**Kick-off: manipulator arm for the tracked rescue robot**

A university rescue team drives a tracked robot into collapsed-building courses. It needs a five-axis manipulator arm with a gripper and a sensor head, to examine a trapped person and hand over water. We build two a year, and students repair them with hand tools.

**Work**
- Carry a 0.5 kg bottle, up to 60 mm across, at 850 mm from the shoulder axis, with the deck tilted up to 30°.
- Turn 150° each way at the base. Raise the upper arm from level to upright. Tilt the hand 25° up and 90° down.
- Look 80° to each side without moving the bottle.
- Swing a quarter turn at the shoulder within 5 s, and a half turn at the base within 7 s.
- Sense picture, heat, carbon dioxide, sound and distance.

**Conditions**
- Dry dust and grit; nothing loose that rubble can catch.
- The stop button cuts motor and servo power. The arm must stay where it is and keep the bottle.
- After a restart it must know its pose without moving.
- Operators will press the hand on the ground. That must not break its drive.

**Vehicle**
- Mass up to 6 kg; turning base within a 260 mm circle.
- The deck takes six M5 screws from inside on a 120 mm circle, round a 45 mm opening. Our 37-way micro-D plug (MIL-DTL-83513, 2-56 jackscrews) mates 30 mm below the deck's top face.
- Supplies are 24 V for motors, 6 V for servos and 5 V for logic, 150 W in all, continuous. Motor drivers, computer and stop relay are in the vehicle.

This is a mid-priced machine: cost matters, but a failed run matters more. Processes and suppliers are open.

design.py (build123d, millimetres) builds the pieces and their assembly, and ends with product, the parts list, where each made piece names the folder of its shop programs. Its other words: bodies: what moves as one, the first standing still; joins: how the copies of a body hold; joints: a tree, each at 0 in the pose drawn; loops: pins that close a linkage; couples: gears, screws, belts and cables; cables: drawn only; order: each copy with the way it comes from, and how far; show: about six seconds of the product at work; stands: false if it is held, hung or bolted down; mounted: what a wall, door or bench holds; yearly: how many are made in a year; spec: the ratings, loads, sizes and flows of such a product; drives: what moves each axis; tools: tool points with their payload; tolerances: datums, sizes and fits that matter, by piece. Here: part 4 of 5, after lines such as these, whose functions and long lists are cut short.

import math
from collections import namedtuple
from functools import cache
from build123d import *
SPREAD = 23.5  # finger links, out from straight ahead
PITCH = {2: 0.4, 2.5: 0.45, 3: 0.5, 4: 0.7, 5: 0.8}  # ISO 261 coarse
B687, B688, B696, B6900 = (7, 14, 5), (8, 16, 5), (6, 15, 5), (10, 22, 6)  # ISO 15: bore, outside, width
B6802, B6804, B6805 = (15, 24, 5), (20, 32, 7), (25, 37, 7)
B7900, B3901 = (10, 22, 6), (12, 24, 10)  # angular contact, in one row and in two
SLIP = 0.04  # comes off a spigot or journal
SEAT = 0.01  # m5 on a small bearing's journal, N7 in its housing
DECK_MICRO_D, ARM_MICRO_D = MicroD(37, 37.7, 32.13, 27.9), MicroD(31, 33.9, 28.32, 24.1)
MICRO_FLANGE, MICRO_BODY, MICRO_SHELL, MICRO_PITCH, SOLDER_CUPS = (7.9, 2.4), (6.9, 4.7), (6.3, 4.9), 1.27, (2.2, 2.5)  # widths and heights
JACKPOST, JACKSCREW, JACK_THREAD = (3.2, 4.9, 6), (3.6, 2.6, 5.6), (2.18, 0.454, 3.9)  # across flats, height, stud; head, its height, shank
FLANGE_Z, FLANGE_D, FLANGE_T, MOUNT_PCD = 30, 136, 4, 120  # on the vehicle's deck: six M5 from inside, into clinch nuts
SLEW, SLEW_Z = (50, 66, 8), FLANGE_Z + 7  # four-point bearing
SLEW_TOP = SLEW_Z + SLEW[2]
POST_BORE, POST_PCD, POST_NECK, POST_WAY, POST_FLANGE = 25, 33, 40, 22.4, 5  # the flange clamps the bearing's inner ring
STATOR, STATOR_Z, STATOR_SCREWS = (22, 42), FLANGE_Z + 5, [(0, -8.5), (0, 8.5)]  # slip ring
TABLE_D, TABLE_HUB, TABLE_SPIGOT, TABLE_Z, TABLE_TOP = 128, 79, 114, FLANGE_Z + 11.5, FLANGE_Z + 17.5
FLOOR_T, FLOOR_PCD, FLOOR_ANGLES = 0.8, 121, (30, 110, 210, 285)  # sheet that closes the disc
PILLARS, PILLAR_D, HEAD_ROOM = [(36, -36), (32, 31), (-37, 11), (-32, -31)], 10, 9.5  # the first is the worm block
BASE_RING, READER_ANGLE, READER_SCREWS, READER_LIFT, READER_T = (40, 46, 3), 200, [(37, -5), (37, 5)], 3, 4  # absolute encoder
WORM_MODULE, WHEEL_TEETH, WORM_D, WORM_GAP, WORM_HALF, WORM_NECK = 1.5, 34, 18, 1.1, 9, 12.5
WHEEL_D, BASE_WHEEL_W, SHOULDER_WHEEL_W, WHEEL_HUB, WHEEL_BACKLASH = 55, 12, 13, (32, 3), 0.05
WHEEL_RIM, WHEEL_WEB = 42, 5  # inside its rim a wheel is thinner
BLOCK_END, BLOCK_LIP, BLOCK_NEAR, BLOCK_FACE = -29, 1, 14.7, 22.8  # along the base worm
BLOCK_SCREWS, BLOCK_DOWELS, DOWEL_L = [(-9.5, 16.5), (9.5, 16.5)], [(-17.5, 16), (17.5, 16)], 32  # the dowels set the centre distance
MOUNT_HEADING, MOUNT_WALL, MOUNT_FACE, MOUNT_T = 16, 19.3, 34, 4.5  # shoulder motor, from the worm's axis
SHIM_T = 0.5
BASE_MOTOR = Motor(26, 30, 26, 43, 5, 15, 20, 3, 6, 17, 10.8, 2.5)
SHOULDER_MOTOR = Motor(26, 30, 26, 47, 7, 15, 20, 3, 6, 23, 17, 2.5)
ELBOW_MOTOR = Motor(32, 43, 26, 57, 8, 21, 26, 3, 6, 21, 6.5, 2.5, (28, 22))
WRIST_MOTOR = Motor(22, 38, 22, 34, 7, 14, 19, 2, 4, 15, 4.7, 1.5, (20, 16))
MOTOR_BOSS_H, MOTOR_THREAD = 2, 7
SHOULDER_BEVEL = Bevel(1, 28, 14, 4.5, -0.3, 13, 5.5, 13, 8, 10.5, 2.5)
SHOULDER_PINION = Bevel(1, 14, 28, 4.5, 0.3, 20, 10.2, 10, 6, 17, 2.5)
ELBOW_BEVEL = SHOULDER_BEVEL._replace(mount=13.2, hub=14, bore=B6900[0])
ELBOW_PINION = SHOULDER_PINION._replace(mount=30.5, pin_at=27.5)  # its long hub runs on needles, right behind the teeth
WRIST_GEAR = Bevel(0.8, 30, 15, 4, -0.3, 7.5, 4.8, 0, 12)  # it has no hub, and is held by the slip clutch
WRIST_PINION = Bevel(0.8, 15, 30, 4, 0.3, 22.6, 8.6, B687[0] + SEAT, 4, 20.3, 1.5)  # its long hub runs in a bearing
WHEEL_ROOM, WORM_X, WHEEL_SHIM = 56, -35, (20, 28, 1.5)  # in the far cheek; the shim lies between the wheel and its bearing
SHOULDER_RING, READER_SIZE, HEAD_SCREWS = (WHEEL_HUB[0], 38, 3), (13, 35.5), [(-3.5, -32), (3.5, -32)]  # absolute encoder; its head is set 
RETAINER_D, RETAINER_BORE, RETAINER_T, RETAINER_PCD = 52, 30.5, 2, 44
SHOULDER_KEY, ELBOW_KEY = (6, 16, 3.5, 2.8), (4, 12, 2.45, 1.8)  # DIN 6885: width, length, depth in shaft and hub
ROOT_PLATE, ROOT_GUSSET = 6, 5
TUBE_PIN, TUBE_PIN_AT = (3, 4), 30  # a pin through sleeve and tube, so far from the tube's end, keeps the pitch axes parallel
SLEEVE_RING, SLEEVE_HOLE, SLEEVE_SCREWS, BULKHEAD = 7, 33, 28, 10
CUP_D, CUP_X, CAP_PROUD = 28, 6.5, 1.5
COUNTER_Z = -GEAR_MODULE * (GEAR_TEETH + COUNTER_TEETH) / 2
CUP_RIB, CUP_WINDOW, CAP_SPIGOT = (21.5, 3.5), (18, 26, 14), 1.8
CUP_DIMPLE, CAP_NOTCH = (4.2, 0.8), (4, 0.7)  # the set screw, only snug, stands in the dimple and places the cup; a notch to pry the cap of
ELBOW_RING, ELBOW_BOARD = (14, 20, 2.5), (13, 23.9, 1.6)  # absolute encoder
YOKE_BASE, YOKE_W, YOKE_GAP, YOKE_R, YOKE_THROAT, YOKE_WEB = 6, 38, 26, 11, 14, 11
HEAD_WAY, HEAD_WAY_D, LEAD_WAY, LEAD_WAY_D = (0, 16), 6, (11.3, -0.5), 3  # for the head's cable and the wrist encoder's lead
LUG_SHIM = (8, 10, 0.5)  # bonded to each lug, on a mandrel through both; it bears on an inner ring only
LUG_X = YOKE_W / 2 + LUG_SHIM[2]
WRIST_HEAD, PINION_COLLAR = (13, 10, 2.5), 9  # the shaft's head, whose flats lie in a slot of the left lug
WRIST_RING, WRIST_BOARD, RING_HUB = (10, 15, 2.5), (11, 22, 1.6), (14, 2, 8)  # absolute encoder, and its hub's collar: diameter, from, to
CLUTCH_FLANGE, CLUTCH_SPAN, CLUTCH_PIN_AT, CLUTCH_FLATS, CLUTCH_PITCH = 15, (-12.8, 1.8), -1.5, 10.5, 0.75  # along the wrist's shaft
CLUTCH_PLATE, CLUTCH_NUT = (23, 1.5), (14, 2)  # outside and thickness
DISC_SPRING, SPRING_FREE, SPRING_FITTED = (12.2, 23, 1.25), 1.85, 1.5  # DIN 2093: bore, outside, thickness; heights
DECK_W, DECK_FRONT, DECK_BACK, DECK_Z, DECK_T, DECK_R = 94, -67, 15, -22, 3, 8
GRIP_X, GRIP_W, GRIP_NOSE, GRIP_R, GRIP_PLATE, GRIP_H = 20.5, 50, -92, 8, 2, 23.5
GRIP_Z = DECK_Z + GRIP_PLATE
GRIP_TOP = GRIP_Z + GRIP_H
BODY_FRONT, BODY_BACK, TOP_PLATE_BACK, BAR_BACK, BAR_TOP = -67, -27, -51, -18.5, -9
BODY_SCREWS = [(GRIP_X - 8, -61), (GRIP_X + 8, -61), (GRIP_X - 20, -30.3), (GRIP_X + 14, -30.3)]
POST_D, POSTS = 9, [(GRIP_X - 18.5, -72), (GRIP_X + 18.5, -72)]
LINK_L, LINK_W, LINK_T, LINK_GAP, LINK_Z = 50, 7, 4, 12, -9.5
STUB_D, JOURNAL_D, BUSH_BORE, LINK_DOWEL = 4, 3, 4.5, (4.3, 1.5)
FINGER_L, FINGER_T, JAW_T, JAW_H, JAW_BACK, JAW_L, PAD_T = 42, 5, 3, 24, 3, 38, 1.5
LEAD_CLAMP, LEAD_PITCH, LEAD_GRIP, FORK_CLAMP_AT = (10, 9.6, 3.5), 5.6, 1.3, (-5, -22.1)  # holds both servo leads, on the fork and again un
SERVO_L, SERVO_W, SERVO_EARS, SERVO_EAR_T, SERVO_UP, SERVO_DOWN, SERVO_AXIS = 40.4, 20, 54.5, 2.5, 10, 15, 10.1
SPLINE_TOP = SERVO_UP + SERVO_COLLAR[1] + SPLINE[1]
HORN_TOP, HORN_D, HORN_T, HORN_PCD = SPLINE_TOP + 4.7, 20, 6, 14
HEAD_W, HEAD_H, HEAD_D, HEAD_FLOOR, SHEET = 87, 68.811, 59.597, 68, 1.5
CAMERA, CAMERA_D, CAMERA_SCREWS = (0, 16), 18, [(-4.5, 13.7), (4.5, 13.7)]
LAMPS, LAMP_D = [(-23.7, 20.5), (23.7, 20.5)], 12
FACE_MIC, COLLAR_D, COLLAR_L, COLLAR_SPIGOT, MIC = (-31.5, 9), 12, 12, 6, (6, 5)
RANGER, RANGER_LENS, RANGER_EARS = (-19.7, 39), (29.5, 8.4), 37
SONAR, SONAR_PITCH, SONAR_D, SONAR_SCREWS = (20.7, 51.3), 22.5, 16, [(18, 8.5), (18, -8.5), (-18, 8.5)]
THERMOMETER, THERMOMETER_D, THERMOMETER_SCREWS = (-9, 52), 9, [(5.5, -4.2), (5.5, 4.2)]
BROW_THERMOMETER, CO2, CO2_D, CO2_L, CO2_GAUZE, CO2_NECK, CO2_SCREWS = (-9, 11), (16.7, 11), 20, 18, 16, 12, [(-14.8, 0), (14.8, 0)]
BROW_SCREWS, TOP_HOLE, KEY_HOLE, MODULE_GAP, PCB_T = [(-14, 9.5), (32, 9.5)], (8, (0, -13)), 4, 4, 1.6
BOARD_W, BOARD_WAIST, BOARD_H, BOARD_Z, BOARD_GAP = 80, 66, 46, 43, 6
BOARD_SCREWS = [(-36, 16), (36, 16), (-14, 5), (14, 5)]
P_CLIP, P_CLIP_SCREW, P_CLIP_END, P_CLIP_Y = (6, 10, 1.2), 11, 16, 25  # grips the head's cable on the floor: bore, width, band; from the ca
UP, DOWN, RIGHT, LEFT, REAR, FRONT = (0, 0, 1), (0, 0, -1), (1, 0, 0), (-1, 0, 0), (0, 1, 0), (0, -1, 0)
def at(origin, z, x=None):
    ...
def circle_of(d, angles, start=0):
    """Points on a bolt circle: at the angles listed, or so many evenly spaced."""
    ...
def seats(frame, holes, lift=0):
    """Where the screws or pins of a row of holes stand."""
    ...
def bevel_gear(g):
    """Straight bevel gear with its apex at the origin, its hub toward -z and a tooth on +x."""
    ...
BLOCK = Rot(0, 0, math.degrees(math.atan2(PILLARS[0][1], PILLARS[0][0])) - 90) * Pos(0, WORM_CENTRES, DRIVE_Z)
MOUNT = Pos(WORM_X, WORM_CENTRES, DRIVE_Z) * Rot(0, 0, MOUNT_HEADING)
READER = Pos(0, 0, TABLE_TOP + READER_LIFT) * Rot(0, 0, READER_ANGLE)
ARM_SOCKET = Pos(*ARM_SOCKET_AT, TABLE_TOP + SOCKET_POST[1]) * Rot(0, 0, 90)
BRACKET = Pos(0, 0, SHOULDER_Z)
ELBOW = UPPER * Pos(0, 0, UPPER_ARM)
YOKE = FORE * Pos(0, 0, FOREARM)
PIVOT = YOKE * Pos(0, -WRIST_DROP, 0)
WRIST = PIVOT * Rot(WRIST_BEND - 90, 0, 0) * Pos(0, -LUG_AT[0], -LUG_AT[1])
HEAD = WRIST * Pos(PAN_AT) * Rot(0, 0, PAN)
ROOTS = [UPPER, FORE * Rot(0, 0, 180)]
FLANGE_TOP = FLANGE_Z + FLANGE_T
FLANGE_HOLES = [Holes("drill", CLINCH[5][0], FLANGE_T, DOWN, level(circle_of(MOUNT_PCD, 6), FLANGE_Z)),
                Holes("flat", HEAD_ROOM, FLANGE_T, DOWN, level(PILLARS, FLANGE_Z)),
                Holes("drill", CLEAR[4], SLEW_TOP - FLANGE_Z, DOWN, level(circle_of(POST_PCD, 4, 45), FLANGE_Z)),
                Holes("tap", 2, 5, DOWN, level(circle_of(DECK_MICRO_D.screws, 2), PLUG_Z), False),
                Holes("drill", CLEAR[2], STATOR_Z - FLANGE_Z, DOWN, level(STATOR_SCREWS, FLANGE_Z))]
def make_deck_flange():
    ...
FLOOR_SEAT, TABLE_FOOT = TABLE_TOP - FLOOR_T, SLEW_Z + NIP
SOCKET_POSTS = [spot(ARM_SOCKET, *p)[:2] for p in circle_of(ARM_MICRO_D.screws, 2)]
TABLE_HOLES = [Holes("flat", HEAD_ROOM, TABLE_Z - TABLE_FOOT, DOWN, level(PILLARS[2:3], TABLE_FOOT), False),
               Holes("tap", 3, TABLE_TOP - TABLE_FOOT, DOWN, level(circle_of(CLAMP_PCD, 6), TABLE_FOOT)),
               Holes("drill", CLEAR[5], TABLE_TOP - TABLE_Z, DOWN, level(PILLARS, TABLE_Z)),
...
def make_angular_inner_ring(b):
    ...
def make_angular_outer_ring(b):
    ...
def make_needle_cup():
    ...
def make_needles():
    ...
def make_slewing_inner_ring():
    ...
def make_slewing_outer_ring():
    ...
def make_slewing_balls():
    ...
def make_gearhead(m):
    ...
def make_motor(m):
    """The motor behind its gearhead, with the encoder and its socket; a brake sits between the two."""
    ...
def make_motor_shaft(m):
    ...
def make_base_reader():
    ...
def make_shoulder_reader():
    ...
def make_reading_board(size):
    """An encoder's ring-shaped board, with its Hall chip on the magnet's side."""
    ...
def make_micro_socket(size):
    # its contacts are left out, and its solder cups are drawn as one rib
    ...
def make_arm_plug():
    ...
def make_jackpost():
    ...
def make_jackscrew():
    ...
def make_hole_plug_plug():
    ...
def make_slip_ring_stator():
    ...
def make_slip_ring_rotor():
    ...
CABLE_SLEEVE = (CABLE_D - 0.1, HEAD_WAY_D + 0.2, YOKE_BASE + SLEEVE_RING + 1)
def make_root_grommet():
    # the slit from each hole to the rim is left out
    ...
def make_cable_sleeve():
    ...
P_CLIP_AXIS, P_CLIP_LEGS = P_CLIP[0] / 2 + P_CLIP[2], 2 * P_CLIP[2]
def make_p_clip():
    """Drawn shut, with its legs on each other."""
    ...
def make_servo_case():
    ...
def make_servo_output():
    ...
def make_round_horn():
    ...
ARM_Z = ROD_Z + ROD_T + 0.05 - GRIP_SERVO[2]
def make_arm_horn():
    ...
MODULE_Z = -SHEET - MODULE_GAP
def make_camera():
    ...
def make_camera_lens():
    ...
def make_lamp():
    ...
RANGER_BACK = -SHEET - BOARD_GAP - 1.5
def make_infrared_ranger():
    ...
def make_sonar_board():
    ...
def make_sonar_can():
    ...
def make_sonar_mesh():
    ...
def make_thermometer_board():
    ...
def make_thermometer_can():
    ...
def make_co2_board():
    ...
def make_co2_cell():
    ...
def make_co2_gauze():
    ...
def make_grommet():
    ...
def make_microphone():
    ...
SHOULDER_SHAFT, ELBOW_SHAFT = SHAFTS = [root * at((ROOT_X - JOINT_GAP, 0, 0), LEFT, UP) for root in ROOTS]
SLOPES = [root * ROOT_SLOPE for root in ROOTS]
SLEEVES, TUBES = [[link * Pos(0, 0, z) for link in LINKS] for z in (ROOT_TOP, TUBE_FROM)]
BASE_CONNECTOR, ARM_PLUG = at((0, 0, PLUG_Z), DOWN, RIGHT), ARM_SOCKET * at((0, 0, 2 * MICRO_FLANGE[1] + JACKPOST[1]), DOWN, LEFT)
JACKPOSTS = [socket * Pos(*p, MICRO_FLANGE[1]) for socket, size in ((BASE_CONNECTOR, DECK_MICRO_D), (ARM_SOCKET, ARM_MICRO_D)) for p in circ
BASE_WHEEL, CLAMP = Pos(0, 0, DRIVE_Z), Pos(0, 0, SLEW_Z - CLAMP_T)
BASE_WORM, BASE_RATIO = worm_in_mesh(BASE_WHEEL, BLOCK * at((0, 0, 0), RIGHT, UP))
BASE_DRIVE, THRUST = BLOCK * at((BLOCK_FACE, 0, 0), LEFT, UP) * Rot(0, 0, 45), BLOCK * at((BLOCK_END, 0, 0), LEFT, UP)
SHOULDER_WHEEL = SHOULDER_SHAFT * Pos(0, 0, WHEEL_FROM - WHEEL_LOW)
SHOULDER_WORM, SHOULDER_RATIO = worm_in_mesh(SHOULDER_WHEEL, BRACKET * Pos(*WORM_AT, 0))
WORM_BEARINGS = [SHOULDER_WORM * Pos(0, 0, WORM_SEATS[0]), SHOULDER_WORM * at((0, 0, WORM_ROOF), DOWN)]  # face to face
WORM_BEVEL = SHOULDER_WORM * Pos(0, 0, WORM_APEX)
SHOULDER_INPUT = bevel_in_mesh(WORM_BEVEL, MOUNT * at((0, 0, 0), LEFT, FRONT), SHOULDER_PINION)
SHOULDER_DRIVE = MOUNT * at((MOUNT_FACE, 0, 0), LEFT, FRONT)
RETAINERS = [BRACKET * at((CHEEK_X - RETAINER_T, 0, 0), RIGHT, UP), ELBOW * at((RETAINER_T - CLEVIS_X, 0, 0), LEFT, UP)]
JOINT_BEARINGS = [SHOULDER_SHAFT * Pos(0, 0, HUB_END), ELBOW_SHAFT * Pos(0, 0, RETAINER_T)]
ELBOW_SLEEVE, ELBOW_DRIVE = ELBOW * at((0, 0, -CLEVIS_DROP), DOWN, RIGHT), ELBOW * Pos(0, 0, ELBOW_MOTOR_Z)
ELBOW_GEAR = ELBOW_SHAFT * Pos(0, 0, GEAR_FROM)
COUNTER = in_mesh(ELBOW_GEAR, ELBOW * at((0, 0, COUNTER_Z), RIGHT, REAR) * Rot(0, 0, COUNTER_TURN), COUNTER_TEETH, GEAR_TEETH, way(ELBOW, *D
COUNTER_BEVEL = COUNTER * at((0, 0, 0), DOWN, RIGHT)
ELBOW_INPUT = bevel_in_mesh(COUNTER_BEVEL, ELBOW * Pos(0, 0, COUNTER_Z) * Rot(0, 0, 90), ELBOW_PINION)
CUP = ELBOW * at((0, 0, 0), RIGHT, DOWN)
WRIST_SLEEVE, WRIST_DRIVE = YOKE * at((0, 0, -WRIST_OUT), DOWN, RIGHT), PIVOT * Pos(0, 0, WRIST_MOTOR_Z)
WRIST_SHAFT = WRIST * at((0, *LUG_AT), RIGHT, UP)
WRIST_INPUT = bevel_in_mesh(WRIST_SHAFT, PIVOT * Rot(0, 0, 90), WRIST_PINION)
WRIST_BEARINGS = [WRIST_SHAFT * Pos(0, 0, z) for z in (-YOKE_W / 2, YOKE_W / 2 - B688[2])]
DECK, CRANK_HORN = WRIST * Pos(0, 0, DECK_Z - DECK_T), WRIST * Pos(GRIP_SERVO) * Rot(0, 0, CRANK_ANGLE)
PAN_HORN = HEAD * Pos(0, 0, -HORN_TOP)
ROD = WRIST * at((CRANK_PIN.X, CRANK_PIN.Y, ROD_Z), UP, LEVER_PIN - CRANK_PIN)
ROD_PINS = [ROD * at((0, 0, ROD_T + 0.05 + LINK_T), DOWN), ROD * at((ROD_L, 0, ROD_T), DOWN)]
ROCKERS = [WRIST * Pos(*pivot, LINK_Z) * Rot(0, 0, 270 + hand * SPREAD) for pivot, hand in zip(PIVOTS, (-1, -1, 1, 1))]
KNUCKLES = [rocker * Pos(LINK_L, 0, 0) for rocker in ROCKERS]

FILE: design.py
FINGERS = [KNUCKLES[1] * Rot(0, 0, SPREAD - 270) * Rot(0, 180, 0), KNUCKLES[2] * Rot(0, 0, -SPREAD - 270)]
LEANING = HEAD * BROW * BROW_FACE
COLLARS = [HEAD * place for place in (facing(*FACE_MIC), *WINGS, TAIL)]
THERMOMETERS = [HEAD * facing(*THERMOMETER), LEANING * Pos(BROW_THERMOMETER) * Rot(0, 0, 180)]
AT_CAMERA, AT_RANGER, AT_SONAR, AT_CO2 = HEAD * facing(*CAMERA), HEAD * facing(*RANGER), HEAD * facing(*SONAR), LEANING * Pos(CO2)
SENSOR_SCREWS = [place * Pos(p) for place, points in ((AT_CAMERA, CAMERA_SCREWS), (AT_SONAR, SONAR_SCREWS), (THERMOMETERS[0], THERMOMETER_SCREWS),
                                                      (THERMOMETERS[1], THERMOMETER_SCREWS), (AT_CO2, CO2_SCREWS)) for p in points]
RANGER_POSTS = [AT_RANGER * Pos(p) for p in circle_of(RANGER_EARS, 2)]
BEARINGS_696 = [BASE_WORM * Pos(0, 0, BLOCK_SEAT), SHOULDER_INPUT * Pos(0, 0, -MOUNT_SEAT - B696[2])]
COUNTER_BEARINGS = [COUNTER * Pos(0, 0, z) for z in (BOSS_X, COUNTER_START)]
LEAD_CLAMPS, CLIP = [WRIST * Pos(*FORK_CLAMP_AT, BAR_TOP), HEAD * HEAD_CLAMP], HEAD * Pos(0, P_CLIP_Y, SHEET)
PINION_BEARING = WRIST_INPUT * Pos(0, 0, -YOKE_THROAT - B687[2])
TUBE_PINS = [place for frame, length in zip(TUBES, (UPPER_TUBE_L, FORE_TUBE_L)) for place in seats(frame, tube_holes(length))]
SHIM, WASHER, CLIP_WASHER = (16, B7900[1] - 0.1, SHIM_T), (5.3, 15, 1), (4.3, 9, 0.8)


def across(place, z):
    """The place of a cross pin, along x of its shaft."""
    return place * at((0, 0, z), RIGHT, UP)


def key_seat(shaft, key, z):
    return shaft * at((B6804[0] / 2 - key[2], 0, z), RIGHT, UP)


if __name__ == "__main__":
    pillar, retainer, root_fitting, root_sleeve, socket_post = make_pillar(), make_bearing_retainer(), make_root_fitting(), make_root_sleeve(), make_socket_post()
    link, rocker, finger_gear, finger, pad, bush = make_finger_link(), make_rocker_shaft(), make_finger_gear(), make_finger(), make_finger_pad(), make_finger_bush()
    post, rod_pin, collar, servo, servo_output = make_gripper_post(), make_rod_pin(), make_microphone_collar(), make_servo_case(), make_servo_output()
    cap, sunk, button = cache(make_cap_screw), cache(make_countersunk_screw), cache(make_button_screw)
    inner, outer, spring_pin, hexagon, plain_ring = cache(make_inner_ring), cache(make_outer_ring), cache(make_spring_pin), cache(make_hexagon), cache(ring)
    clinch_nut, dowel, circlip, e_clip, lamp, microphone = cache(make_clinch_nut), cache(make_dowel), cache(make_circlip), make_e_clip(), make_lamp(), make_microphone()
    sonar_can, sonar_mesh, thermometer_board, thermometer_can, lock_nut = make_sonar_can(), make_sonar_mesh(), make_thermometer_board(), make_thermometer_can(), cache(make_lock_nut)
    jackpost, jackscrew, root_grommet, grommet, cable_sleeve, lead_clamp = make_jackpost(), make_jackscrew(), make_root_grommet(), make_grommet(), make_cable_sleeve(), make_lead_clamp()
    angular_inner, angular_outer, root_cover = make_angular_inner_ring(B7900), make_angular_outer_ring(B7900), make_root_cover()
    assembly = Compound(children=[
        Location() * make_deck_flange(),  # Deck flange-1
        *[Pos(*p, FLANGE_TOP) * clinch_nut(5) for p in circle_of(MOUNT_PCD, 6)],  # Deck nut
        BASE_CONNECTOR * make_micro_socket(DECK_MICRO_D),  # Base connector-1
        *[place * jackpost for place in JACKPOSTS],  # Jackpost
        Pos(0, 0, STATOR_Z) * make_slip_ring_stator(),  # Slip ring stator-1
        Pos(0, 0, STATOR_Z + STATOR[1]) * make_slip_ring_rotor(),  # Slip ring rotor-1
        *[place * cap(2, 8) for place in seats(Location(), FLANGE_HOLES[4])],  # Slip ring screw
        Pos(0, 0, SLEW_Z) * make_slewing_inner_ring(),  # Slewing inner ring-1
        Pos(0, 0, SLEW_Z) * make_slewing_outer_ring(),  # Slewing outer ring-1
        Pos(0, 0, SLEW_Z) * make_slewing_balls(),  # Slewing balls-1
        Location() * make_wheel_post(),  # Wheel post-1

        Pos(0, 0, SLEW_TOP + POST_FLANGE) * ring(*BASE_RING),  # Base encoder ring-1
        BASE_WHEEL * make_base_wheel(),  # Base wheel-1
        *[place * cap(4, 30) for place in seats(Location(), FLANGE_HOLES[2])],  # Wheel screw
        Location() * make_turntable(),  # Turntable-1
        CLAMP * make_clamp_ring(),  # Clamp ring-1
        *[place * sunk(3, 8) for place in seats(CLAMP, CLAMP_HOLES[0])],  # Clamp screw
        Pos(0, 0, TABLE_TOP - FLOOR_T) * make_disc_floor(),  # Disc floor-1
        *[Pos(*p, TABLE_TOP) * button(3, 6) for p in circle_of(FLOOR_PCD, FLOOR_ANGLES)],  # Floor screw
        Pos(*HATCH_AT, FLOOR_SEAT) * Rot(180, 0, 0) * make_hole_plug_plug(),  # Hatch plug-1
        *[Pos(*p, TABLE_TOP) * socket_post for p in SOCKET_POSTS],  # Socket post
        *[place * button(3, 12) for place in seats(Location(), TABLE_HOLES[7])],  # Socket post screw
        ARM_SOCKET * make_micro_socket(ARM_MICRO_D),  # Arm socket-1
        ARM_PLUG * make_arm_plug(),  # Arm plug-1
        *[place * Pos(0, 0, JACKPOST[1] + MICRO_FLANGE[1]) * jackscrew for place in JACKPOSTS[2:]],  # Jackscrew
        *[READER * Pos(*p, -READER_LIFT) * plain_ring(3.2, 6, READER_LIFT) for p in READER_SCREWS],  # Encoder spacer
        READER * make_base_reader(),  # Base encoder head-1
        *[READER * Pos(*p, READER_T) * cap(2.5, 12) for p in READER_SCREWS],  # Base encoder screw
        BLOCK * make_worm_block(),  # Worm block-1
        *[place * cap(4, 25) for place in seats(BLOCK, BLOCK_HOLES[1], -BLOCK_HOLES[1].depth)],  # Block screw
        *[place * dowel(4, DOWEL_L) for place in seats(BLOCK, BLOCK_HOLES[4], -DOWEL_L - 0.5)],  # Block dowel
        BASE_WORM * make_base_worm(),  # Base worm-1
        BASE_WORM * Pos(0, 0, BLOCK_END) * outer(B3901),  # 3901 outer ring-1
        BASE_WORM * Pos(0, 0, BLOCK_END) * inner(B3901),  # 3901 inner ring-1
        BASE_WORM * Pos(0, 0, BLOCK_END - WASHER[2]) * ring(*WASHER),  # Worm washer-1
        BASE_WORM * at((0, 0, BLOCK_END - WASHER[2]), DOWN) * button(5, 10),  # Worm screw-1
        THRUST * make_thrust_plate(),  # Thrust plate-1
        *[place * cap(2.5, 10) for place in seats(THRUST, THRUST_HOLES[0])],  # Thrust plate screw
        BASE_DRIVE * make_gearhead(BASE_MOTOR),  # Base gearhead-1
        BLOCK * at((BLOCK_FACE, 0, 0), LEFT, FRONT) * make_motor(BASE_MOTOR),  # Base motor-1
        BASE_WORM * at((0, 0, BLOCK_FACE), DOWN, REAR) * make_motor_shaft(BASE_MOTOR),  # Base motor shaft-1
        *[BLOCK * at((BLOCK_NEAR, y, z), LEFT) * button(3, 12) for _, y, z in BLOCK_HOLES[0].points],  # Base motor screw
        across(BASE_WORM * Rot(0, 0, 90), BLOCK_FACE - BASE_MOTOR.pin_at) * spring_pin(2.5, 12),  # Worm pin-1
        MOUNT * make_motor_mount(),  # Motor mount-1
        *[place * sunk(3, 12) for place in seats(MOUNT, MOUNT_HOLES[1])],  # Mount screw
        SHOULDER_DRIVE * make_gearhead(SHOULDER_MOTOR),  # Shoulder gearhead-1
        SHOULDER_DRIVE * make_motor(SHOULDER_MOTOR),  # Shoulder motor-1
        SHOULDER_INPUT * Pos(0, 0, -MOUNT_FACE) * make_motor_shaft(SHOULDER_MOTOR),  # Shoulder motor shaft-1
        *[SHOULDER_DRIVE * Pos(*p, MOUNT_FACE - MOUNT_WALL) * cap(3, 20) for p in circle_of(SHOULDER_MOTOR.pcd, 4, 45)],  # Shoulder motor screw
        SHOULDER_INPUT * bevel_gear(SHOULDER_PINION),  # Shoulder pinion-1
        across(SHOULDER_INPUT, -SHOULDER_PINION.pin_at) * spring_pin(2.5, 10),  # Shoulder pinion pin-1
        WORM_BEVEL * bevel_gear(SHOULDER_BEVEL),  # Shoulder bevel gear-1
        across(WORM_BEVEL, -SHOULDER_BEVEL.pin_at) * spring_pin(2.5, 12),  # Shoulder bevel pin-1
        *[Pos(*p, TABLE_TOP) * pillar for p in PILLARS[1:]],  # Pillar
        Location() * make_disc(),  # Disc-1
        BRACKET * make_shoulder_bracket(),  # Shoulder bracket-1
        *[place * cap(5, 45) for place in seats(Location(), TABLE_HOLES[2])],  # Bracket screw
        SHOULDER_WORM * make_shoulder_worm(),  # Shoulder worm-1
        *[place * angular_outer for place in WORM_BEARINGS],  # 7900 outer ring
        *[place * angular_inner for place in WORM_BEARINGS],  # 7900 inner ring
        WORM_BEARINGS[0] * Pos(0, 0, -SHIM_T) * ring(*SHIM),  # Shim-1
        SHOULDER_SHAFT * Pos(0, 0, RETAINER_T) * outer(B6805),  # 6805 outer ring-1
        SHOULDER_SHAFT * Pos(0, 0, RETAINER_T) * inner(B6805),  # 6805 inner ring-1
        *[place * outer(B6804) for place in JOINT_BEARINGS],  # 6804 outer ring
        *[place * inner(B6804) for place in JOINT_BEARINGS],  # 6804 inner ring
        *[place * retainer for place in RETAINERS],  # Bearing retainer
        *[place * sunk(2.5, 6) for frame in RETAINERS for place in seats(frame, RETAINER_HOLES[0])],  # Retainer screw
        SHOULDER_SHAFT * make_shoulder_shaft(),  # Shoulder shaft-1
        SHOULDER_SHAFT * make_shoulder_hub(),  # Shoulder hub-1
        key_seat(SHOULDER_SHAFT, SHOULDER_KEY, SHOULDER_KEY_Z) * make_key(SHOULDER_KEY),  # Shoulder key-1
        SHOULDER_SHAFT * Pos(0, 0, WHEEL_FROM - WHEEL_SHIM[2]) * ring(*WHEEL_SHIM),  # Wheel shim-1
        SHOULDER_WHEEL * make_shoulder_wheel(),  # Shoulder wheel-1
        *[place * Rot(0, 0, -90) * circlip(20) for place in (SHOULDER_SHAFT * Pos(0, 0, WHEEL_TO), ELBOW_SHAFT * Pos(0, 0, GEAR_TO))],  # Shaft circlip
        SHOULDER_WHEEL * Pos(0, 0, WHEEL_HIGH - WHEEL_HUB[1]) * ring(*SHOULDER_RING),  # Shoulder encoder ring-1
        COVER * make_cheek_cover(),  # Cheek cover-1
        COVER * make_shoulder_reader(),  # Shoulder encoder head-1
        *[COVER * Pos(*p, SHOULDER_RING[2]) * cap(2, 6) for p in HEAD_SCREWS],  # Shoulder encoder screw
        *[place * button(3, 6) for place in seats(COVER, COVER_HOLES[0])],  # Cover screw
        *[place * root_fitting for place in ROOTS],  # Root fitting
        *[place * sunk(3, 8) for shaft in SHAFTS for place in seats(shaft, SHAFT_HOLES[0])],  # Flange screw
        *[place * dowel(4, 8) for shaft in SHAFTS for place in seats(shaft, SHAFT_HOLES[1], -8.2)],  # Flange dowel
        *[place * root_sleeve for place in SLEEVES],  # Root sleeve
        *[root * at((x, y, z - ROOT_PLATE), DOWN) * cap(4, 12) for root in ROOTS for x, y, z in ROOT_HOLES[2].points],  # Root screw
        *[root * root_grommet for root in ROOTS],  # Root grommet
        *[place * root_cover for place in SLOPES],  # Root cover
        *[place * cap(2, 6) for slope in SLOPES for place in seats(slope, ROOT_COVER_HOLES[0])],  # Root cover screw
        TUBES[0] * make_upper_tube(),  # Upper tube-1
        *[place * spring_pin(*TUBE_PIN) for place in TUBE_PINS],  # Tube pin
        ELBOW_SLEEVE * make_elbow_sleeve(),  # Elbow sleeve-1
        ELBOW_SLEEVE * make_motor_bulkhead(),  # Motor bulkhead-1
        *[place * sunk(4, 16) for place in seats(ELBOW, CLEVIS_HOLES[0])],  # Clevis screw
        ELBOW * make_elbow_clevis(),  # Elbow clevis-1
        ELBOW_DRIVE * make_gearhead(ELBOW_MOTOR),  # Elbow gearhead-1
        ELBOW_DRIVE * Rot(0, 0, 180) * make_motor(ELBOW_MOTOR),  # Elbow motor-1
        ELBOW_INPUT * Pos(0, 0, ELBOW_MOTOR_Z - COUNTER_Z) * make_motor_shaft(ELBOW_MOTOR),  # Elbow motor shaft-1
        *[place * sunk(3, 25) for place in seats(ELBOW, CLEVIS_HOLES[1])],  # Elbow motor screw
        *[place * outer(B696) for place in BEARINGS_696],  # 696 outer ring
        *[place * inner(B696) for place in BEARINGS_696],  # 696 inner ring
        ELBOW_SLEEVE * Pos(0, 0, SPIGOT_END) * make_needle_cup(),  # Needle cup-1
        ELBOW_SLEEVE * Pos(0, 0, SPIGOT_END) * make_needles(),  # Needles-1
        ELBOW_INPUT * bevel_gear(ELBOW_PINION),  # Elbow pinion-1
        across(ELBOW_INPUT, -ELBOW_PINION.pin_at) * spring_pin(2.5, 10),  # Elbow pinion pin-1
        COUNTER * make_countershaft(),  # Countershaft-1
        COUNTER_BEVEL * bevel_gear(ELBOW_BEVEL),  # Elbow bevel gear-1
        across(COUNTER, ELBOW_BEVEL.pin_at) * spring_pin(2.5, 14),  # Countershaft pin-1
        *[place * outer(B6900) for place in COUNTER_BEARINGS],  # 6900 outer ring
        *[place * inner(B6900) for place in COUNTER_BEARINGS],  # 6900 inner ring
        ELBOW_SHAFT * make_elbow_shaft(),  # Elbow shaft-1
        ELBOW_SHAFT * make_gear_spacer(),  # Gear spacer-1
        ELBOW_GEAR * make_elbow_gear(),  # Elbow gear-1
        key_seat(ELBOW_SHAFT, ELBOW_KEY, ELBOW_KEY_Z) * make_key(ELBOW_KEY),  # Elbow key-1
        CUP * make_bearing_cup(),  # Bearing cup-1
        ELBOW * at((CUP_SCREW_X, CUP_D / 2 - CUP_DIMPLE[1] + 12, 0), REAR) * make_set_screw(4, 12),  # Cup set screw-1
        ELBOW_SHAFT * Pos(0, 0, CUP_SEAT) * outer(B6802),  # 6802 outer ring-1
        ELBOW_SHAFT * Pos(0, 0, CUP_SEAT) * inner(B6802),  # 6802 inner ring-1
        ELBOW_SHAFT * Pos(0, 0, ELBOW_SHAFT_END - ELBOW_RING[2]) * ring(*ELBOW_RING),  # Elbow encoder ring-1
        CUP * at((0, 0, CUP_RIB_X + CUP_RIB[1] + ELBOW_BOARD[2]), DOWN) * make_reading_board(ELBOW_BOARD),  # Elbow encoder board-1
        CUP * Pos(0, 0, CLEVIS_X) * make_elbow_cap(),  # Elbow cap-1
        ELBOW * make_elbow_cover(),  # Elbow cover-1
        *[place * button(2.5, 6) for holes in ELBOW_COVER_HOLES for place in seats(ELBOW, holes)],  # Elbow cover screw
        TUBES[1] * make_forearm_tube(),  # Forearm tube-1
        WRIST_SLEEVE * make_wrist_sleeve(),  # Wrist sleeve-1
        YOKE * make_wrist_yoke(),  # Wrist yoke-1
        *[place * outer(B688) for place in WRIST_BEARINGS],  # 688 outer ring
        *[place * inner(B688) for place in WRIST_BEARINGS],  # 688 inner ring
        *[place * sunk(4, 12) for place in seats(YOKE, YOKE_HOLES[0])],  # Yoke screw
        *[place * cable_sleeve for place in (YOKE * Pos(*HEAD_WAY, YOKE_FOOT - SLEEVE_RING), CLIP * at((0, -CABLE_SLEEVE[2] / 2, P_CLIP_AXIS), REAR))],  # Cable sleeve
        WRIST_DRIVE * make_gearhead(WRIST_MOTOR),  # Wrist gearhead-1
        WRIST_DRIVE * make_motor(WRIST_MOTOR),  # Wrist motor-1
        WRIST_INPUT * Pos(0, 0, WRIST_MOTOR_Z) * make_motor_shaft(WRIST_MOTOR),  # Wrist motor shaft-1
        *[WRIST_DRIVE * Pos(*p, YOKE_WEB) * cap(2, 16) for p in circle_of(WRIST_MOTOR.pcd, 4, 45)],  # Wrist motor screw
        WRIST_INPUT * make_wrist_pinion(),  # Wrist pinion-1
        PINION_BEARING * outer(B687),  # 687 outer ring-1
        PINION_BEARING * inner(B687),  # 687 inner ring-1
        across(WRIST_INPUT, -WRIST_PINION.pin_at) * spring_pin(1.5, 8),  # Wrist pinion pin-1
        WRIST_SHAFT * make_wrist_shaft(),  # Wrist shaft-1
        WRIST_SHAFT * bevel_gear(WRIST_GEAR),  # Wrist gear-1
        WRIST_SHAFT * make_clutch_sleeve(),  # Clutch sleeve-1
        WRIST_SHAFT * Pos(0, 0, PLATE_Z) * make_clutch_plate(),  # Clutch plate-1
        WRIST_SHAFT * Pos(0, 0, PLATE_Z - SPRING_FITTED) * make_disc_spring(),  # Clutch spring-1
        WRIST_SHAFT * Pos(0, 0, NUT_Z) * hexagon(WRIST_GEAR.bore, *CLUTCH_NUT),  # Clutch nut-1
        across(WRIST_SHAFT, CLUTCH_PIN_AT) * spring_pin(WRIST_PIN, 14),  # Clutch pin-1
        across(WRIST_SHAFT, LUG_MID) * spring_pin(WRIST_PIN, 12),  # Wrist pin-1
        PIVOT * make_gear_guard(),  # Gear guard-1
        *[place * button(2.5, 6) for place in seats(PIVOT, GUARD_HOLES)],  # Guard screw
        PIVOT * at((YOKE_GAP / 2, 0, 0), LEFT, DOWN) * make_reading_board(WRIST_BOARD),  # Wrist encoder board-1
        WRIST_SHAFT * make_encoder_hub(),  # Encoder hub-1
        WRIST_SHAFT * at(((B688[0] - SEAT) / 2 + 3, 0, HUB_SCREW_Z), RIGHT) * make_set_screw(3, 3),  # Hub set screw-1
        WRIST_SHAFT * Pos(0, 0, RING_HUB[2]) * ring(*WRIST_RING),  # Wrist encoder ring-1
        WRIST * make_wrist_fork(),  # Wrist fork-1
        *[WRIST_SHAFT * Pos(0, 0, z) * plain_ring(*LUG_SHIM) for z in (-LUG_X, YOKE_W / 2)],  # Lug shim
        DECK * make_gripper_deck(),  # Gripper deck-1
        *[place * sunk(3, 8) for place in seats(DECK, DECK_HOLES[1])],  # Fork screw
        WRIST * Pos(0, 0, DECK_Z) * make_bottom_plate(),  # Bottom plate-1
        WRIST * make_gripper_body(),  # Gripper body-1
        *[place * sunk(3, 12) for place in seats(DECK, DECK_HOLES[0])],  # Body screw
        *[WRIST * Pos(*p, GRIP_Z) * post for p in POSTS],  # Gripper post
        *[WRIST * at((*p, DECK_Z), DOWN) * button(3, 8) for p in POSTS],  # Post screw
        WRIST * Pos(0, 0, GRIP_TOP) * make_top_plate(),  # Top plate-1
        *[WRIST * Pos(*p, GRIP_TOP + GRIP_PLATE) * button(3, 8) for p in POSTS + BODY_SCREWS[:2]],  # Top plate screw
        *[place * rocker for place in ROCKERS[::3]],  # Rocker shaft
        *[place * Rot(0, 0, GEAR_PHASE) * finger_gear for place in ROCKERS[1:3]],  # Finger gear
        *[place * Pos(LINK_DOWEL[0], 0, 0) * spring_pin(LINK_DOWEL[1], 20) for place in ROCKERS[1:3]],  # Gear pin
        *[place * Pos(0, 0, -LINK_GAP / 2 - LINK_T) * link for place in ROCKERS] + [place * Pos(0, 0, LINK_GAP / 2) * link for place in ROCKERS[1:]],  # Finger link
        ROCKERS[0] * Pos(0, 0, LINK_GAP / 2) * make_drive_link(),  # Drive link-1
        *[place * bush for place in KNUCKLES],  # Finger bush
        *[place * Pos(0, 0, LINK_GAP / 2 + LINK_T) * button(3, 25) for place in KNUCKLES],  # Knuckle screw
        *[place * at((0, 0, -LINK_GAP / 2 - LINK_T), DOWN) * lock_nut(3) for place in KNUCKLES],  # Knuckle nut
        *[place * finger for place in FINGERS],  # Finger
        *[place * at((-2 * JAW_T, -JAW_BACK - JAW_L / 2, 0), LEFT, REAR) * pad for place in FINGERS],  # Finger pad
        *[WRIST * place * servo for place in (PAN_SERVO, FINGER_SERVO)],  # Servo case
        *[place * servo_output for place in (PAN_HORN, CRANK_HORN)],  # Servo output
        *[WRIST * PAN_SERVO * Pos(*p, SERVO_EAR_T) * cap(3, 8) for p in EAR_HOLES],  # Pan servo screw
        *[WRIST * FINGER_SERVO * Pos(*p, -10) * plain_ring(3.2, 6, 10) for p in EAR_HOLES],  # Servo spacer
        *[WRIST * FINGER_SERVO * Pos(*p, SERVO_EAR_T) * cap(3, 16) for p in EAR_HOLES],  # Finger servo screw
        CRANK_HORN * make_arm_horn(),  # Arm horn-1
        CRANK_HORN * Pos(0, 0, ARM_Z + LINK_T) * button(3, 8),  # Arm horn screw-1
        ROD * make_push_rod(),  # Push rod-1
        *[place * rod_pin for place in ROD_PINS],  # Rod pin
        *[place * Pos(0, 0, ROD_GRIP + 0.025) * e_clip for place in ROD_PINS],  # Rod clip
        PAN_HORN * make_round_horn(),  # Round horn-1
        HEAD * button(3, 10),  # Round horn screw-1
        HEAD * make_head_frame(),  # Head frame-1
        *[place * button(3, 6) for place in seats(HEAD, HORN_HOLES)],  # Head screw
        HEAD * BROW * make_brow(),  # Brow-1
        *[place * button(2.5, 5) for place in seats(HEAD * BROW, BROW_HOLES)],  # Brow screw
        *[place * at((0, 0, -SHEET), DOWN) * clinch_nut(2.5) for place in seats(HEAD, NUT_HOLES)],  # Brow nut
        *[place * lead_clamp for place in LEAD_CLAMPS],  # Lead clamp
        *[place * Pos(0, 0, LEAD_CLAMP[2]) * button(2.5, 8) for place in LEAD_CLAMPS],  # Lead clamp screw
        *[place * clinch_nut(2.5) for place in seats(HEAD, FLOOR_HOLES[0])],  # Lead clamp nut
        CLIP * make_p_clip(),  # Cable clip-1
        CLIP * at((P_CLIP_SCREW, 0, -SHEET), DOWN) * button(4, 12),  # Clip screw-1
        CLIP * Pos(P_CLIP_SCREW, 0, P_CLIP_LEGS) * ring(*CLIP_WASHER),  # Clip washer-1
        CLIP * Pos(P_CLIP_SCREW, 0, P_CLIP_LEGS + CLIP_WASHER[2]) * lock_nut(4),  # Clip nut-1
        *[place * grommet for place in (HEAD * Pos(*TOP_HOLE[1], HEAD_H), *seats(HEAD, FLOOR_HOLES[1]))],  # Grommet
        AT_CAMERA * make_camera(),  # Camera-1
        AT_CAMERA * make_camera_lens(),  # Camera lens-1

        *[HEAD * facing(*p) * lamp for p in LAMPS],  # Lamp
        AT_RANGER * make_infrared_ranger(),  # Infrared ranger-1
        *[place * end * button(2.5, 4) for end in (Location(), at((0, 0, RANGER_BACK), DOWN)) for place in RANGER_POSTS],  # Ranger screw
        AT_SONAR * make_sonar_board(),  # Sonar board-1
        *[AT_SONAR * Pos(p) * sonar_can for p in circle_of(SONAR_PITCH, 2)],  # Sonar can
        *[AT_SONAR * Pos(p) * sonar_mesh for p in circle_of(SONAR_PITCH, 2)],  # Sonar mesh
        *[place * thermometer_board for place in THERMOMETERS],  # Thermometer board
        *[place * thermometer_can for place in THERMOMETERS],  # Thermometer can
        AT_CO2 * make_co2_board(),  # CO2 board-1
        AT_CO2 * make_co2_cell(),  # CO2 cell-1
        AT_CO2 * make_co2_gauze(),  # CO2 gauze-1
        *[place * cap(2, 5) for place in SENSOR_SCREWS],  # Sensor screw
        *[place * collar for place in COLLARS],  # Microphone collar
        *[place * Pos(0, 0, COLLAR_L - MIC[1] - 0.4) * microphone for place in COLLARS],  # Microphone
        HEAD * BOARD * make_head_board(),  # Head board-1
        *[place * Pos(0, 0, -BOARD_GAP) * hexagon(2.5, 5, BOARD_GAP) for place in [HEAD * BOARD * Pos(p) for p in BOARD_SCREWS] + [post * Pos(0, 0, -SHEET) for post in RANGER_POSTS]],  # Standoff
        *[HEAD * BOARD * Pos(*p, PCB_T) * button(2.5, 4) for p in BOARD_SCREWS],  # Board screw
        *[place * button(2.5, 4) for place in seats(HEAD, BACK_HOLES)],  # Standoff screw
    ])


# ================================================================ product
BLACK, DARK, STEEL_BLUE, TUBE_BLUE, GREY, BRIGHT = "#2e2e2e anodised", "#6e6e6c anodised", "#b4bdd2 anodised", "#8c8eaa anodised", "#a0a09a anodised", "aluminium"
AL, AL_HARD, AL_SHEET, STEEL, CASE_STEEL = "aluminium 6061-T6", "aluminium 7075-T6", "aluminium 5052-H32", "alloy steel 42CrMo4", "case-hardening steel 16MnCr5"
MADE = {
    "Deck flange": (AL, BLACK), "Turntable": (AL, BLACK), "Clamp ring": (AL_HARD, BRIGHT), "Wheel post": (AL, BRIGHT), "Thrust plate": (AL, BRIGHT),
    "Base worm": (CASE_STEEL, "steel"), "Worm block": (AL, BRIGHT), "Motor mount": (AL, BRIGHT), "Pillar": (AL, BRIGHT), "Disc floor": (AL_SHEET, BLACK), "Disc": (AL, BLACK),
    "Shoulder bracket": (AL, STEEL_BLUE), "Cheek cover": ("PA12", "#b4bdd2 plastic"), "Bearing retainer": (AL, DARK), "Shoulder shaft": (AL_HARD, BRIGHT),
    "Shoulder hub": (AL, GREY), "Shoulder worm": (CASE_STEEL, "steel"), "Encoder hub": (AL, BRIGHT),
    "Root fitting": (AL, DARK), "Root sleeve": (AL, DARK), "Upper tube": (AL, TUBE_BLUE), "Forearm tube": (AL, TUBE_BLUE), "Elbow sleeve": (AL, DARK), "Wrist sleeve": (AL, DARK),
    "Elbow clevis": (AL, DARK), "Elbow shaft": (AL_HARD, BRIGHT), "Elbow gear": (CASE_STEEL, "steel"), "Bearing cup": (AL, GREY), "Elbow cap": (AL, DARK), "Gear spacer": (AL, BRIGHT), "Countershaft": (CASE_STEEL, "blackened steel"),
    "Motor bulkhead": (AL, BRIGHT), "Wrist yoke": (AL, DARK), "Wrist shaft": ("stainless steel 303", "stainless steel"), "Wrist fork": (AL, BRIGHT), "Gripper deck": (AL, BRIGHT), "Bottom plate": (AL, GREY), "Top plate": (AL, GREY),
    "Gripper body": (AL, GREY), "Gripper post": (AL, GREY), "Finger link": (AL, BRIGHT), "Drive link": (AL, BRIGHT), "Push rod": (AL, BRIGHT), "Rod pin": ("stainless steel 303", "stainless steel"),
    "Rocker shaft": ("brass C360", "nickel"), "Finger gear": (STEEL, "nickel"), "Finger bush": ("brass C360", "brass"), "Finger": ("PA12", "black plastic"), "Finger pad": ("rubber NBR", "black rubber"),
    "Head frame": (AL_SHEET, BRIGHT), "Brow": (AL_SHEET, BRIGHT), "Microphone collar": ("resin", "black plastic"), "Head board": ("FR4", "#7a6a14 plastic"),
    "Socket post": (AL, BRIGHT), "Clutch sleeve": ("phosphor bronze", "bronze"), "Clutch plate": ("phosphor bronze", "bronze"), "Gear guard": ("PA12", "black plastic"), "Elbow cover": ("PA12", "black plastic"), "Root cover": (AL_SHEET, DARK), "Lead clamp": ("PA12", "black plastic")}
STANDARD = {  # every screw without a lock nut is set with medium threadlocker
    "ISO4762 M2x6": ["Shoulder encoder screw", "Root cover screw"], "ISO4762 M2x8": ["Slip ring screw"], "ISO4762 M2x16": ["Wrist motor screw"], "ISO4762 M2.5x10": ["Thrust plate screw"], "ISO4762 M2.5x12": ["Base encoder screw"],
    "ISO4762 M3x8": ["Pan servo screw"], "ISO4762 M3x16": ["Finger servo screw"], "ISO4762 M3x20": ["Shoulder motor screw"],
    "ISO4762 M4x12": ["Root screw"], "ISO4762 M4x25": ["Block screw"], "ISO4762 M4x30": ["Wheel screw"], "ISO4762 M5x45": ["Bracket screw"],
    "ISO10642 M2.5x6": ["Retainer screw"], "ISO10642 M3x8": ["Clamp screw", "Flange screw", "Fork screw"], "ISO10642 M3x12": ["Body screw", "Mount screw"], "ISO10642 M3x25": ["Elbow motor screw"], "ISO10642 M4x12": ["Yoke screw"],
    "ISO10642 M4x16": ["Clevis screw"], "CLINCH M5": ["Deck nut"], "CLINCH M2.5": ["Brow nut", "Lead clamp nut"], "ISO7380 M2.5x5": ["Brow screw"], "ISO7380 M2.5x6": ["Guard screw", "Elbow cover screw"], "ISO7380 M2.5x8": ["Lead clamp screw"], "ISO7380 M4x12": ["Clip screw"],
    "ISO7380 M2.5x4": ["Board screw", "Standoff screw", "Ranger screw"], "ISO7380 M3x6": ["Floor screw", "Head screw", "Cover screw"], "ISO7380 M3x10": ["Round horn screw"], "ISO7380 M3x12": ["Base motor screw", "Socket post screw"],
    "ISO7380 M3x8": ["Post screw", "Top plate screw", "Arm horn screw"], "ISO7380 M3x25": ["Knuckle screw"], "ISO7380 M5x10": ["Worm screw"], "ISO4026 M3x3": ["Hub set screw"], "ISO4026 M4x12": ["Cup set screw"],
    "ISO10511 M3": ["Knuckle nut"], "ISO10511 M4": ["Clip nut"], "ISO7089 M4": ["Clip washer"], "ISO2338 4x8": ["Flange dowel"], "ISO2338 4x32": ["Block dowel"], "DIN6799 2.3": ["Rod clip"],
    **{f"BEARING {size}": [f"{size} outer ring", f"{size} inner ring"] for size in (688, 696, 6802, 6805, 6900)}}


def unit(bought, **parts):
    """The parts of one bought unit, each (finish, material, grams) and its tapped holes if it has any."""
    return {name.replace("_", " "): {"bought": bought, "finish": finish, "material": material, "grams": grams, **({"threads": threads[0]} if threads else {})}
            for name, (finish, material, grams, *threads) in parts.items()}


def tapped(d, points, start, end):
    return [{"male": False, "d": d, "pitch": PITCH[d], "from": [*p, start], "to": [*p, end]} for p in points]


def gear_motor(joint, bought, m, grams):
    shaft = f"shaft {m.shaft:g} x {m.reach:g} from the mounting face, supplied with a cross hole {m.pin:g} H12 at {m.pin_at:g} from that face"
    return unit(f"{bought}; {shaft}", **{f"{joint} gearhead": ("steel", "steel", grams[0], tapped(m.screw, circle_of(m.pcd, 4, 45), 0, -MOTOR_THREAD)),
                           f"{joint} motor": ("black paint", "steel", grams[1]), f"{joint} motor shaft": ("steel", "steel", grams[2])})


def bevel(name, g, grams, *more):
    """The gear cutter's order: every hole is in it before it is hardened."""
    hub = [f"hub {g.hub:g}", f"cross hole {g.pin:g} H12 at {g.mount - g.pin_at:g} from the back, drilled before hardening"] if g.hub else ["no hub"]
    sizes = [f"module {g.module:g}", f"{g.teeth} teeth for a mate of {g.mate}", f"shift {g.shift:g}", f"face {g.face:g}", f"mounting distance {g.mount:g}", f"length {g.mount - g.front:g}", f"bore {g.bore:g} H7"]
    return unit(", ".join(["straight bevel gear, finished to order, hardened steel 58 HRC", *sizes, *hub, *more]), **{name: ("steel", CASE_STEEL, grams)})


def bearing(size, bought, outer, inner):
    return unit(bought, **{f"{size} outer ring": ("steel", "bearing steel 100Cr6", outer), f"{size} inner ring": ("steel", "bearing steel 100Cr6", inner)})


def sprung(bought, *names):
    return {name: {"bought": bought, "finish": "blackened steel", "material": "spring steel", "flexible": True} for name in names}


STEEL_PART, MAGNET_RING, READING_HEAD = ("steel", "steel"), ("dark grey plastic", "ferrite"), ("green plastic", "FR4")
WORM_WHEEL = f"worm wheel, finished to order, throated, module {WORM_MODULE:g}, {WHEEL_TEETH} teeth, for a one-start right-hand worm of {WORM_D}, aluminium bronze CuAl10Fe5Ni5, outside {WHEEL_D}"
UNC_2_56 = {"d": JACK_THREAD[0], "pitch": JACK_THREAD[1]}
BOUGHT = {
    **gear_motor("Base", "planetary gear motor 26 mm, 24 V 20 W, 44:1, 0.81 N m at 170 rpm, with encoder", BASE_MOTOR, (75, 115, 5)),
    **gear_motor("Shoulder", "planetary gear motor 26 mm, 24 V 35 W, 39:1, 0.92 N m at 245 rpm, with encoder", SHOULDER_MOTOR, (75, 125, 6)),
    **gear_motor("Elbow", "planetary gear motor 32 mm, 24 V 22 W, 159:1, 2.4 N m at 44 rpm, with 24 V spring brake and encoder", ELBOW_MOTOR, (160, 185, 6)),
    **gear_motor("Wrist", "planetary gear motor 22 mm, 24 V 6 W, 370:1, 1.1 N m at 20 rpm, with 24 V spring brake and encoder", WRIST_MOTOR, (65, 83, 2)),
    **unit("thin section bearing 50 x 66 x 8, four-point, 5 kN", Slewing_outer_ring=(*STEEL_PART, 29.2), Slewing_inner_ring=(*STEEL_PART, 25.4), Slewing_balls=(*STEEL_PART, 7.8)),
    **bearing(7900, "angular contact ball bearing 7900, 10 x 22 x 6, 30 degrees, C0 1.5 kN", 6, 3.5),
    **bearing(3901, "two-row angular contact ball bearing 3901-2RS, 12 x 24 x 10, C0 3.2 kN", 11, 6),
    **bearing(687, "ball bearing 687-2RS, 7 x 14 x 5", 1.9, 1.1),
    **bearing(6804, "full-complement ball bearing 6804 V-2RS, 20 x 32 x 7, C0 3.4 kN", 12, 7.5),
    **unit("drawn cup needle bearing HK1010, 10 x 14 x 10, C0 5.3 kN", Needle_cup=(*STEEL_PART, 2.3), Needles=(*STEEL_PART, 1.8)),
    **unit(f"{WORM_WHEEL}, face {BASE_WHEEL_W}, bore {POST_BORE} H7, recess {WHEEL_RIM} x {BASE_WHEEL_W / 2 - BASE_WEB_TOP:g} in one side, four M4 through on PCD {POST_PCD}",
           Base_wheel=("bronze", "bronze", 102, tapped(4, circle_of(POST_PCD, 4, 45), -BASE_WHEEL_W / 2, BASE_WEB_TOP))),
    **unit(f"{WORM_WHEEL}, face {SHOULDER_WHEEL_W}, web {WHEEL_WEB} inside {WHEEL_RIM}, hub {WHEEL_HUB[0] + 1} x {WHEEL_HIGH - WHEEL_LOW:g} flush with one face, its far end turned to {WHEEL_HUB[0] - SLIP:g} x {WHEEL_HUB[1]}, "
           f"bore {B6804[0]} H7, keyway DIN 6885 {SHOULDER_KEY[0]} JS9 x {SHOULDER_KEY[3]:g}", Shoulder_wheel=("bronze", "bronze", 154)),
    **bevel("Shoulder bevel gear", SHOULDER_BEVEL, 14), **bevel("Shoulder pinion", SHOULDER_PINION, 5), **bevel("Elbow bevel gear", ELBOW_BEVEL, 13),
    **bevel("Elbow pinion", ELBOW_PINION, 9, "hub ground to h5 as a needle race"),
    **bevel("Wrist gear", WRIST_GEAR, 5.6, "both faces ground"),
    **bevel("Wrist pinion", WRIST_PINION, 4, f"hub ground as a bearing journal up to a collar of {PINION_COLLAR}, {WRIST_PINION.mount - YOKE_THROAT:g} from the back"),
    **unit("absolute magnetic ring encoder, 40 bore, 14 bit, 5 V, RS-485", Base_encoder_ring=(*MAGNET_RING, 6), Base_encoder_head=(*READING_HEAD, 3)),
    **unit("absolute magnetic ring encoder, 32 bore, 14 bit, 5 V, RS-485", Shoulder_encoder_ring=(*MAGNET_RING, 4), Shoulder_encoder_head=(*READING_HEAD, 2)),
    **unit("absolute magnetic ring encoder, 14 bore, 12 bit, 5 V, RS-485", Elbow_encoder_ring=(*MAGNET_RING, 2), Elbow_encoder_board=(*READING_HEAD, 1)),
    **unit("absolute magnetic ring encoder, 10 bore, 12 bit, 5 V, RS-485", Wrist_encoder_ring=(*MAGNET_RING, 1.5), Wrist_encoder_board=(*READING_HEAD, 1)),
    **unit("micro-D socket MIL-DTL-83513, 37 contacts, 3 A, solder cups", Base_connector=("nickel", "aluminium", 4)),
    **unit("micro-D socket MIL-DTL-83513, 31 contacts, 3 A, solder cups", Arm_socket=("nickel", "aluminium", 3.5)),
    **unit("micro-D plug MIL-DTL-83513, 31 contacts, 3 A, potted PTFE leads 1.5 m long", Arm_plug=("nickel", "aluminium", 3)),
    **unit("micro-D jackpost, 2-56 UNC socket, M2 stud, stainless steel", Jackpost=("stainless steel", "stainless steel 303", 0.4, [
        {**tapped(2, [(0, 0)], 0, -JACKPOST[2])[0], "male": True}, {"male": False, **UNC_2_56, "from": [0, 0, JACKPOST[1]], "to": [0, 0, JACKPOST[1] - JACK_THREAD[2]]}])),
    **unit("micro-D jackscrew, low profile, 2-56 UNC, stainless steel", Jackscrew=("stainless steel", "stainless steel 303", 0.3, [{"male": True, **UNC_2_56, "from": [0, 0, 0], "to": [0, 0, -JACKSCREW[2]]}])),
    **unit("capsule slip ring 22 mm, 36 circuits of 2 A, two pairs for USB 2.0, flying leads", Slip_ring_stator=("black plastic", "PA6", 32, tapped(2, STATOR_SCREWS, 0, 4)), Slip_ring_rotor=("black plastic", "PA6", 8)),
    **unit("low-profile metal-gear servo, 6 V, 1.8 N m, 25-tooth spline, ball bearing, with its potentiometer's voltage on a fourth wire", Servo_case=("black plastic", "PA6", 52), Servo_output=(*STEEL_PART, 1.6, tapped(3, [(0, 0)], SPLINE_TOP, SPLINE_TOP - 6))),
    **unit("round servo hub 20 mm, aluminium, 25 teeth, four M3", Round_horn=("aluminium", "aluminium", 4.5, tapped(3, circle_of(HORN_PCD, 4, 45), HORN_TOP, HORN_TOP - HORN_T))),
    **unit("servo arm, aluminium, 25 teeth, hole at 10 mm", Arm_horn=("aluminium", "aluminium", 1.5)),
    **unit("USB camera module, 5 V, with M12 lens", Camera=("black plastic", "ABS", 12, tapped(2, CAMERA_SCREWS, -SHEET, -SHEET - 5)), Camera_lens=("#30343c plastic", "glass", 0.1)),
    **unit("LED lamp 12 mm, yellow, 2.1 V 30 mA", Lamp=("#e6d51e plastic", "epoxy", 1.2)),
    **unit("infrared distance sensor, 10 to 80 cm, 5 V, analogue", Infrared_ranger=("black plastic", "ABS", 3.6)),
    **unit("ultrasonic ranger module, 40 kHz, 5 V", Sonar_board=(*READING_HEAD, 4, tapped(2, SONAR_SCREWS, -SHEET, MODULE_Z)), Sonar_can=("#5a5a58 paint", "aluminium", 2), Sonar_mesh=("#8c8c88 paint", "aluminium", 0.1)),
    **unit("infrared thermometer module, 90 degree field, 3.3 V, I2C", Thermometer_board=(*READING_HEAD, 1, tapped(2, THERMOMETER_SCREWS, -SHEET, MODULE_Z)), Thermometer_can=("black paint", "steel", 1.5)),
    **unit("CO2 sensor module, 0 to 50000 ppm, 5 V, analogue", CO2_board=("#7a6a14 plastic", "FR4", 5, tapped(2, CO2_SCREWS, -SHEET, MODULE_Z)), CO2_cell=("#e6d51e plastic", "ABS", 9),
           CO2_gauze=("#3a3a36 paint", "stainless steel 304", 0.2)),
    **unit("directional electret microphone, 6 mm, 3.3 V, -47 dB", Microphone=("black paint", "aluminium", 0.3)),
    **unit("aluminium round spacer M3 x 10, plain, outside 6", Servo_spacer=("aluminium", "aluminium", 0.55)),
    **unit("aluminium round spacer M3 x 3, plain, outside 6", Encoder_spacer=("aluminium", "aluminium", 0.16)),
    **unit("hole plug 30 mm, flat head 35, panel 0.8 to 3.2", Hatch_plug=("black plastic", "pa66", 2.65)),
    **unit("nylon P-clip 6 mm, 10 wide, M4, black", Cable_clip=("black plastic", "PA6", 0.65)),
    **unit("thin nut M12x0.75, hexagon 14, 2 thick, steel", Clutch_nut=("zinc steel", "steel", 1, [{"male": False, "d": WRIST_GEAR.bore, "pitch": CLUTCH_PITCH, "from": [0, 0, 0], "to": [0, 0, CLUTCH_NUT[1]]}])),
    **unit(f"disc spring DIN 2093, 23 x 12.2 x 1.25, free height {SPRING_FREE:g}, 1.9 kN at {SPRING_FITTED:g}", Clutch_spring=("blackened steel", "spring steel", 2.9)),
    **unit("shim ring DIN 988 20 x 28 x 1.5, steel", Wheel_shim=(*STEEL_PART, 3.5)),
    **unit("hexagon standoff M2.5 x 6, female-female, 5 across flats, brass", Standoff=("brass", "brass", 0.85, tapped(2.5, [(0, 0)], 0, BOARD_GAP))),
    **unit("rubber cable grommet, 8 mm hole, 5 mm bore", Grommet=("black rubber", "rubber", 0.3)),
    **unit("shim ring DIN 988 16 x 22 x 0.5, steel, chosen to take up the worm's end play", Shim=(*STEEL_PART, 0.7)),
    **unit("shim washer 8 x 10 x 0.5, steel", Lug_shim=(*STEEL_PART, 0.1)),
    **unit("large washer ISO7093 M5, 15 x 1, zinc steel", Worm_washer=("zinc steel", "mild steel", 1.2)),
    **unit("parallel key DIN6885 B 6 x 6 x 16, steel C45", Shoulder_key=(*STEEL_PART, 4.5)),
    **unit("parallel key DIN6885 B 4 x 4 x 12, steel C45", Elbow_key=(*STEEL_PART, 1.5)),
    **sprung("shaft circlip DIN 471 20 x 1.2, groove 19 x 1.3", "Shaft circlip"),
    **sprung("slotted spring pin ISO 8752 1.5 x 8, heavy duty, 1.58 kN", "Wrist pinion pin"),
    **sprung("slotted spring pin ISO 8752 1.5 x 20, heavy duty, 1.58 kN", "Gear pin"),
    **sprung("slotted spring pin ISO 8752 2.5 x 10, heavy duty, 4.38 kN", "Elbow pinion pin", "Shoulder pinion pin"),
    **sprung("slotted spring pin ISO 8752 2.5 x 12, heavy duty, 4.38 kN", "Worm pin", "Shoulder bevel pin", "Wrist pin"),
    **sprung("slotted spring pin ISO 8752 2.5 x 14, heavy duty, 4.38 kN", "Countershaft pin", "Clutch pin"),
    **sprung("slotted spring pin ISO 8752 3 x 4, heavy duty, 6.32 kN", "Tube pin"),
    "Cable sleeve": {"bought": "slit rubber cable sleeve, 3.4 bore, 6.2 outside, 14 long", "finish": "black rubber", "material": "rubber", "flexible": True},
    "Root grommet": {"bought": "slit rubber insert for a cable gland, 24.4 x 8, three holes of 3.4", "finish": "black rubber", "material": "rubber"},
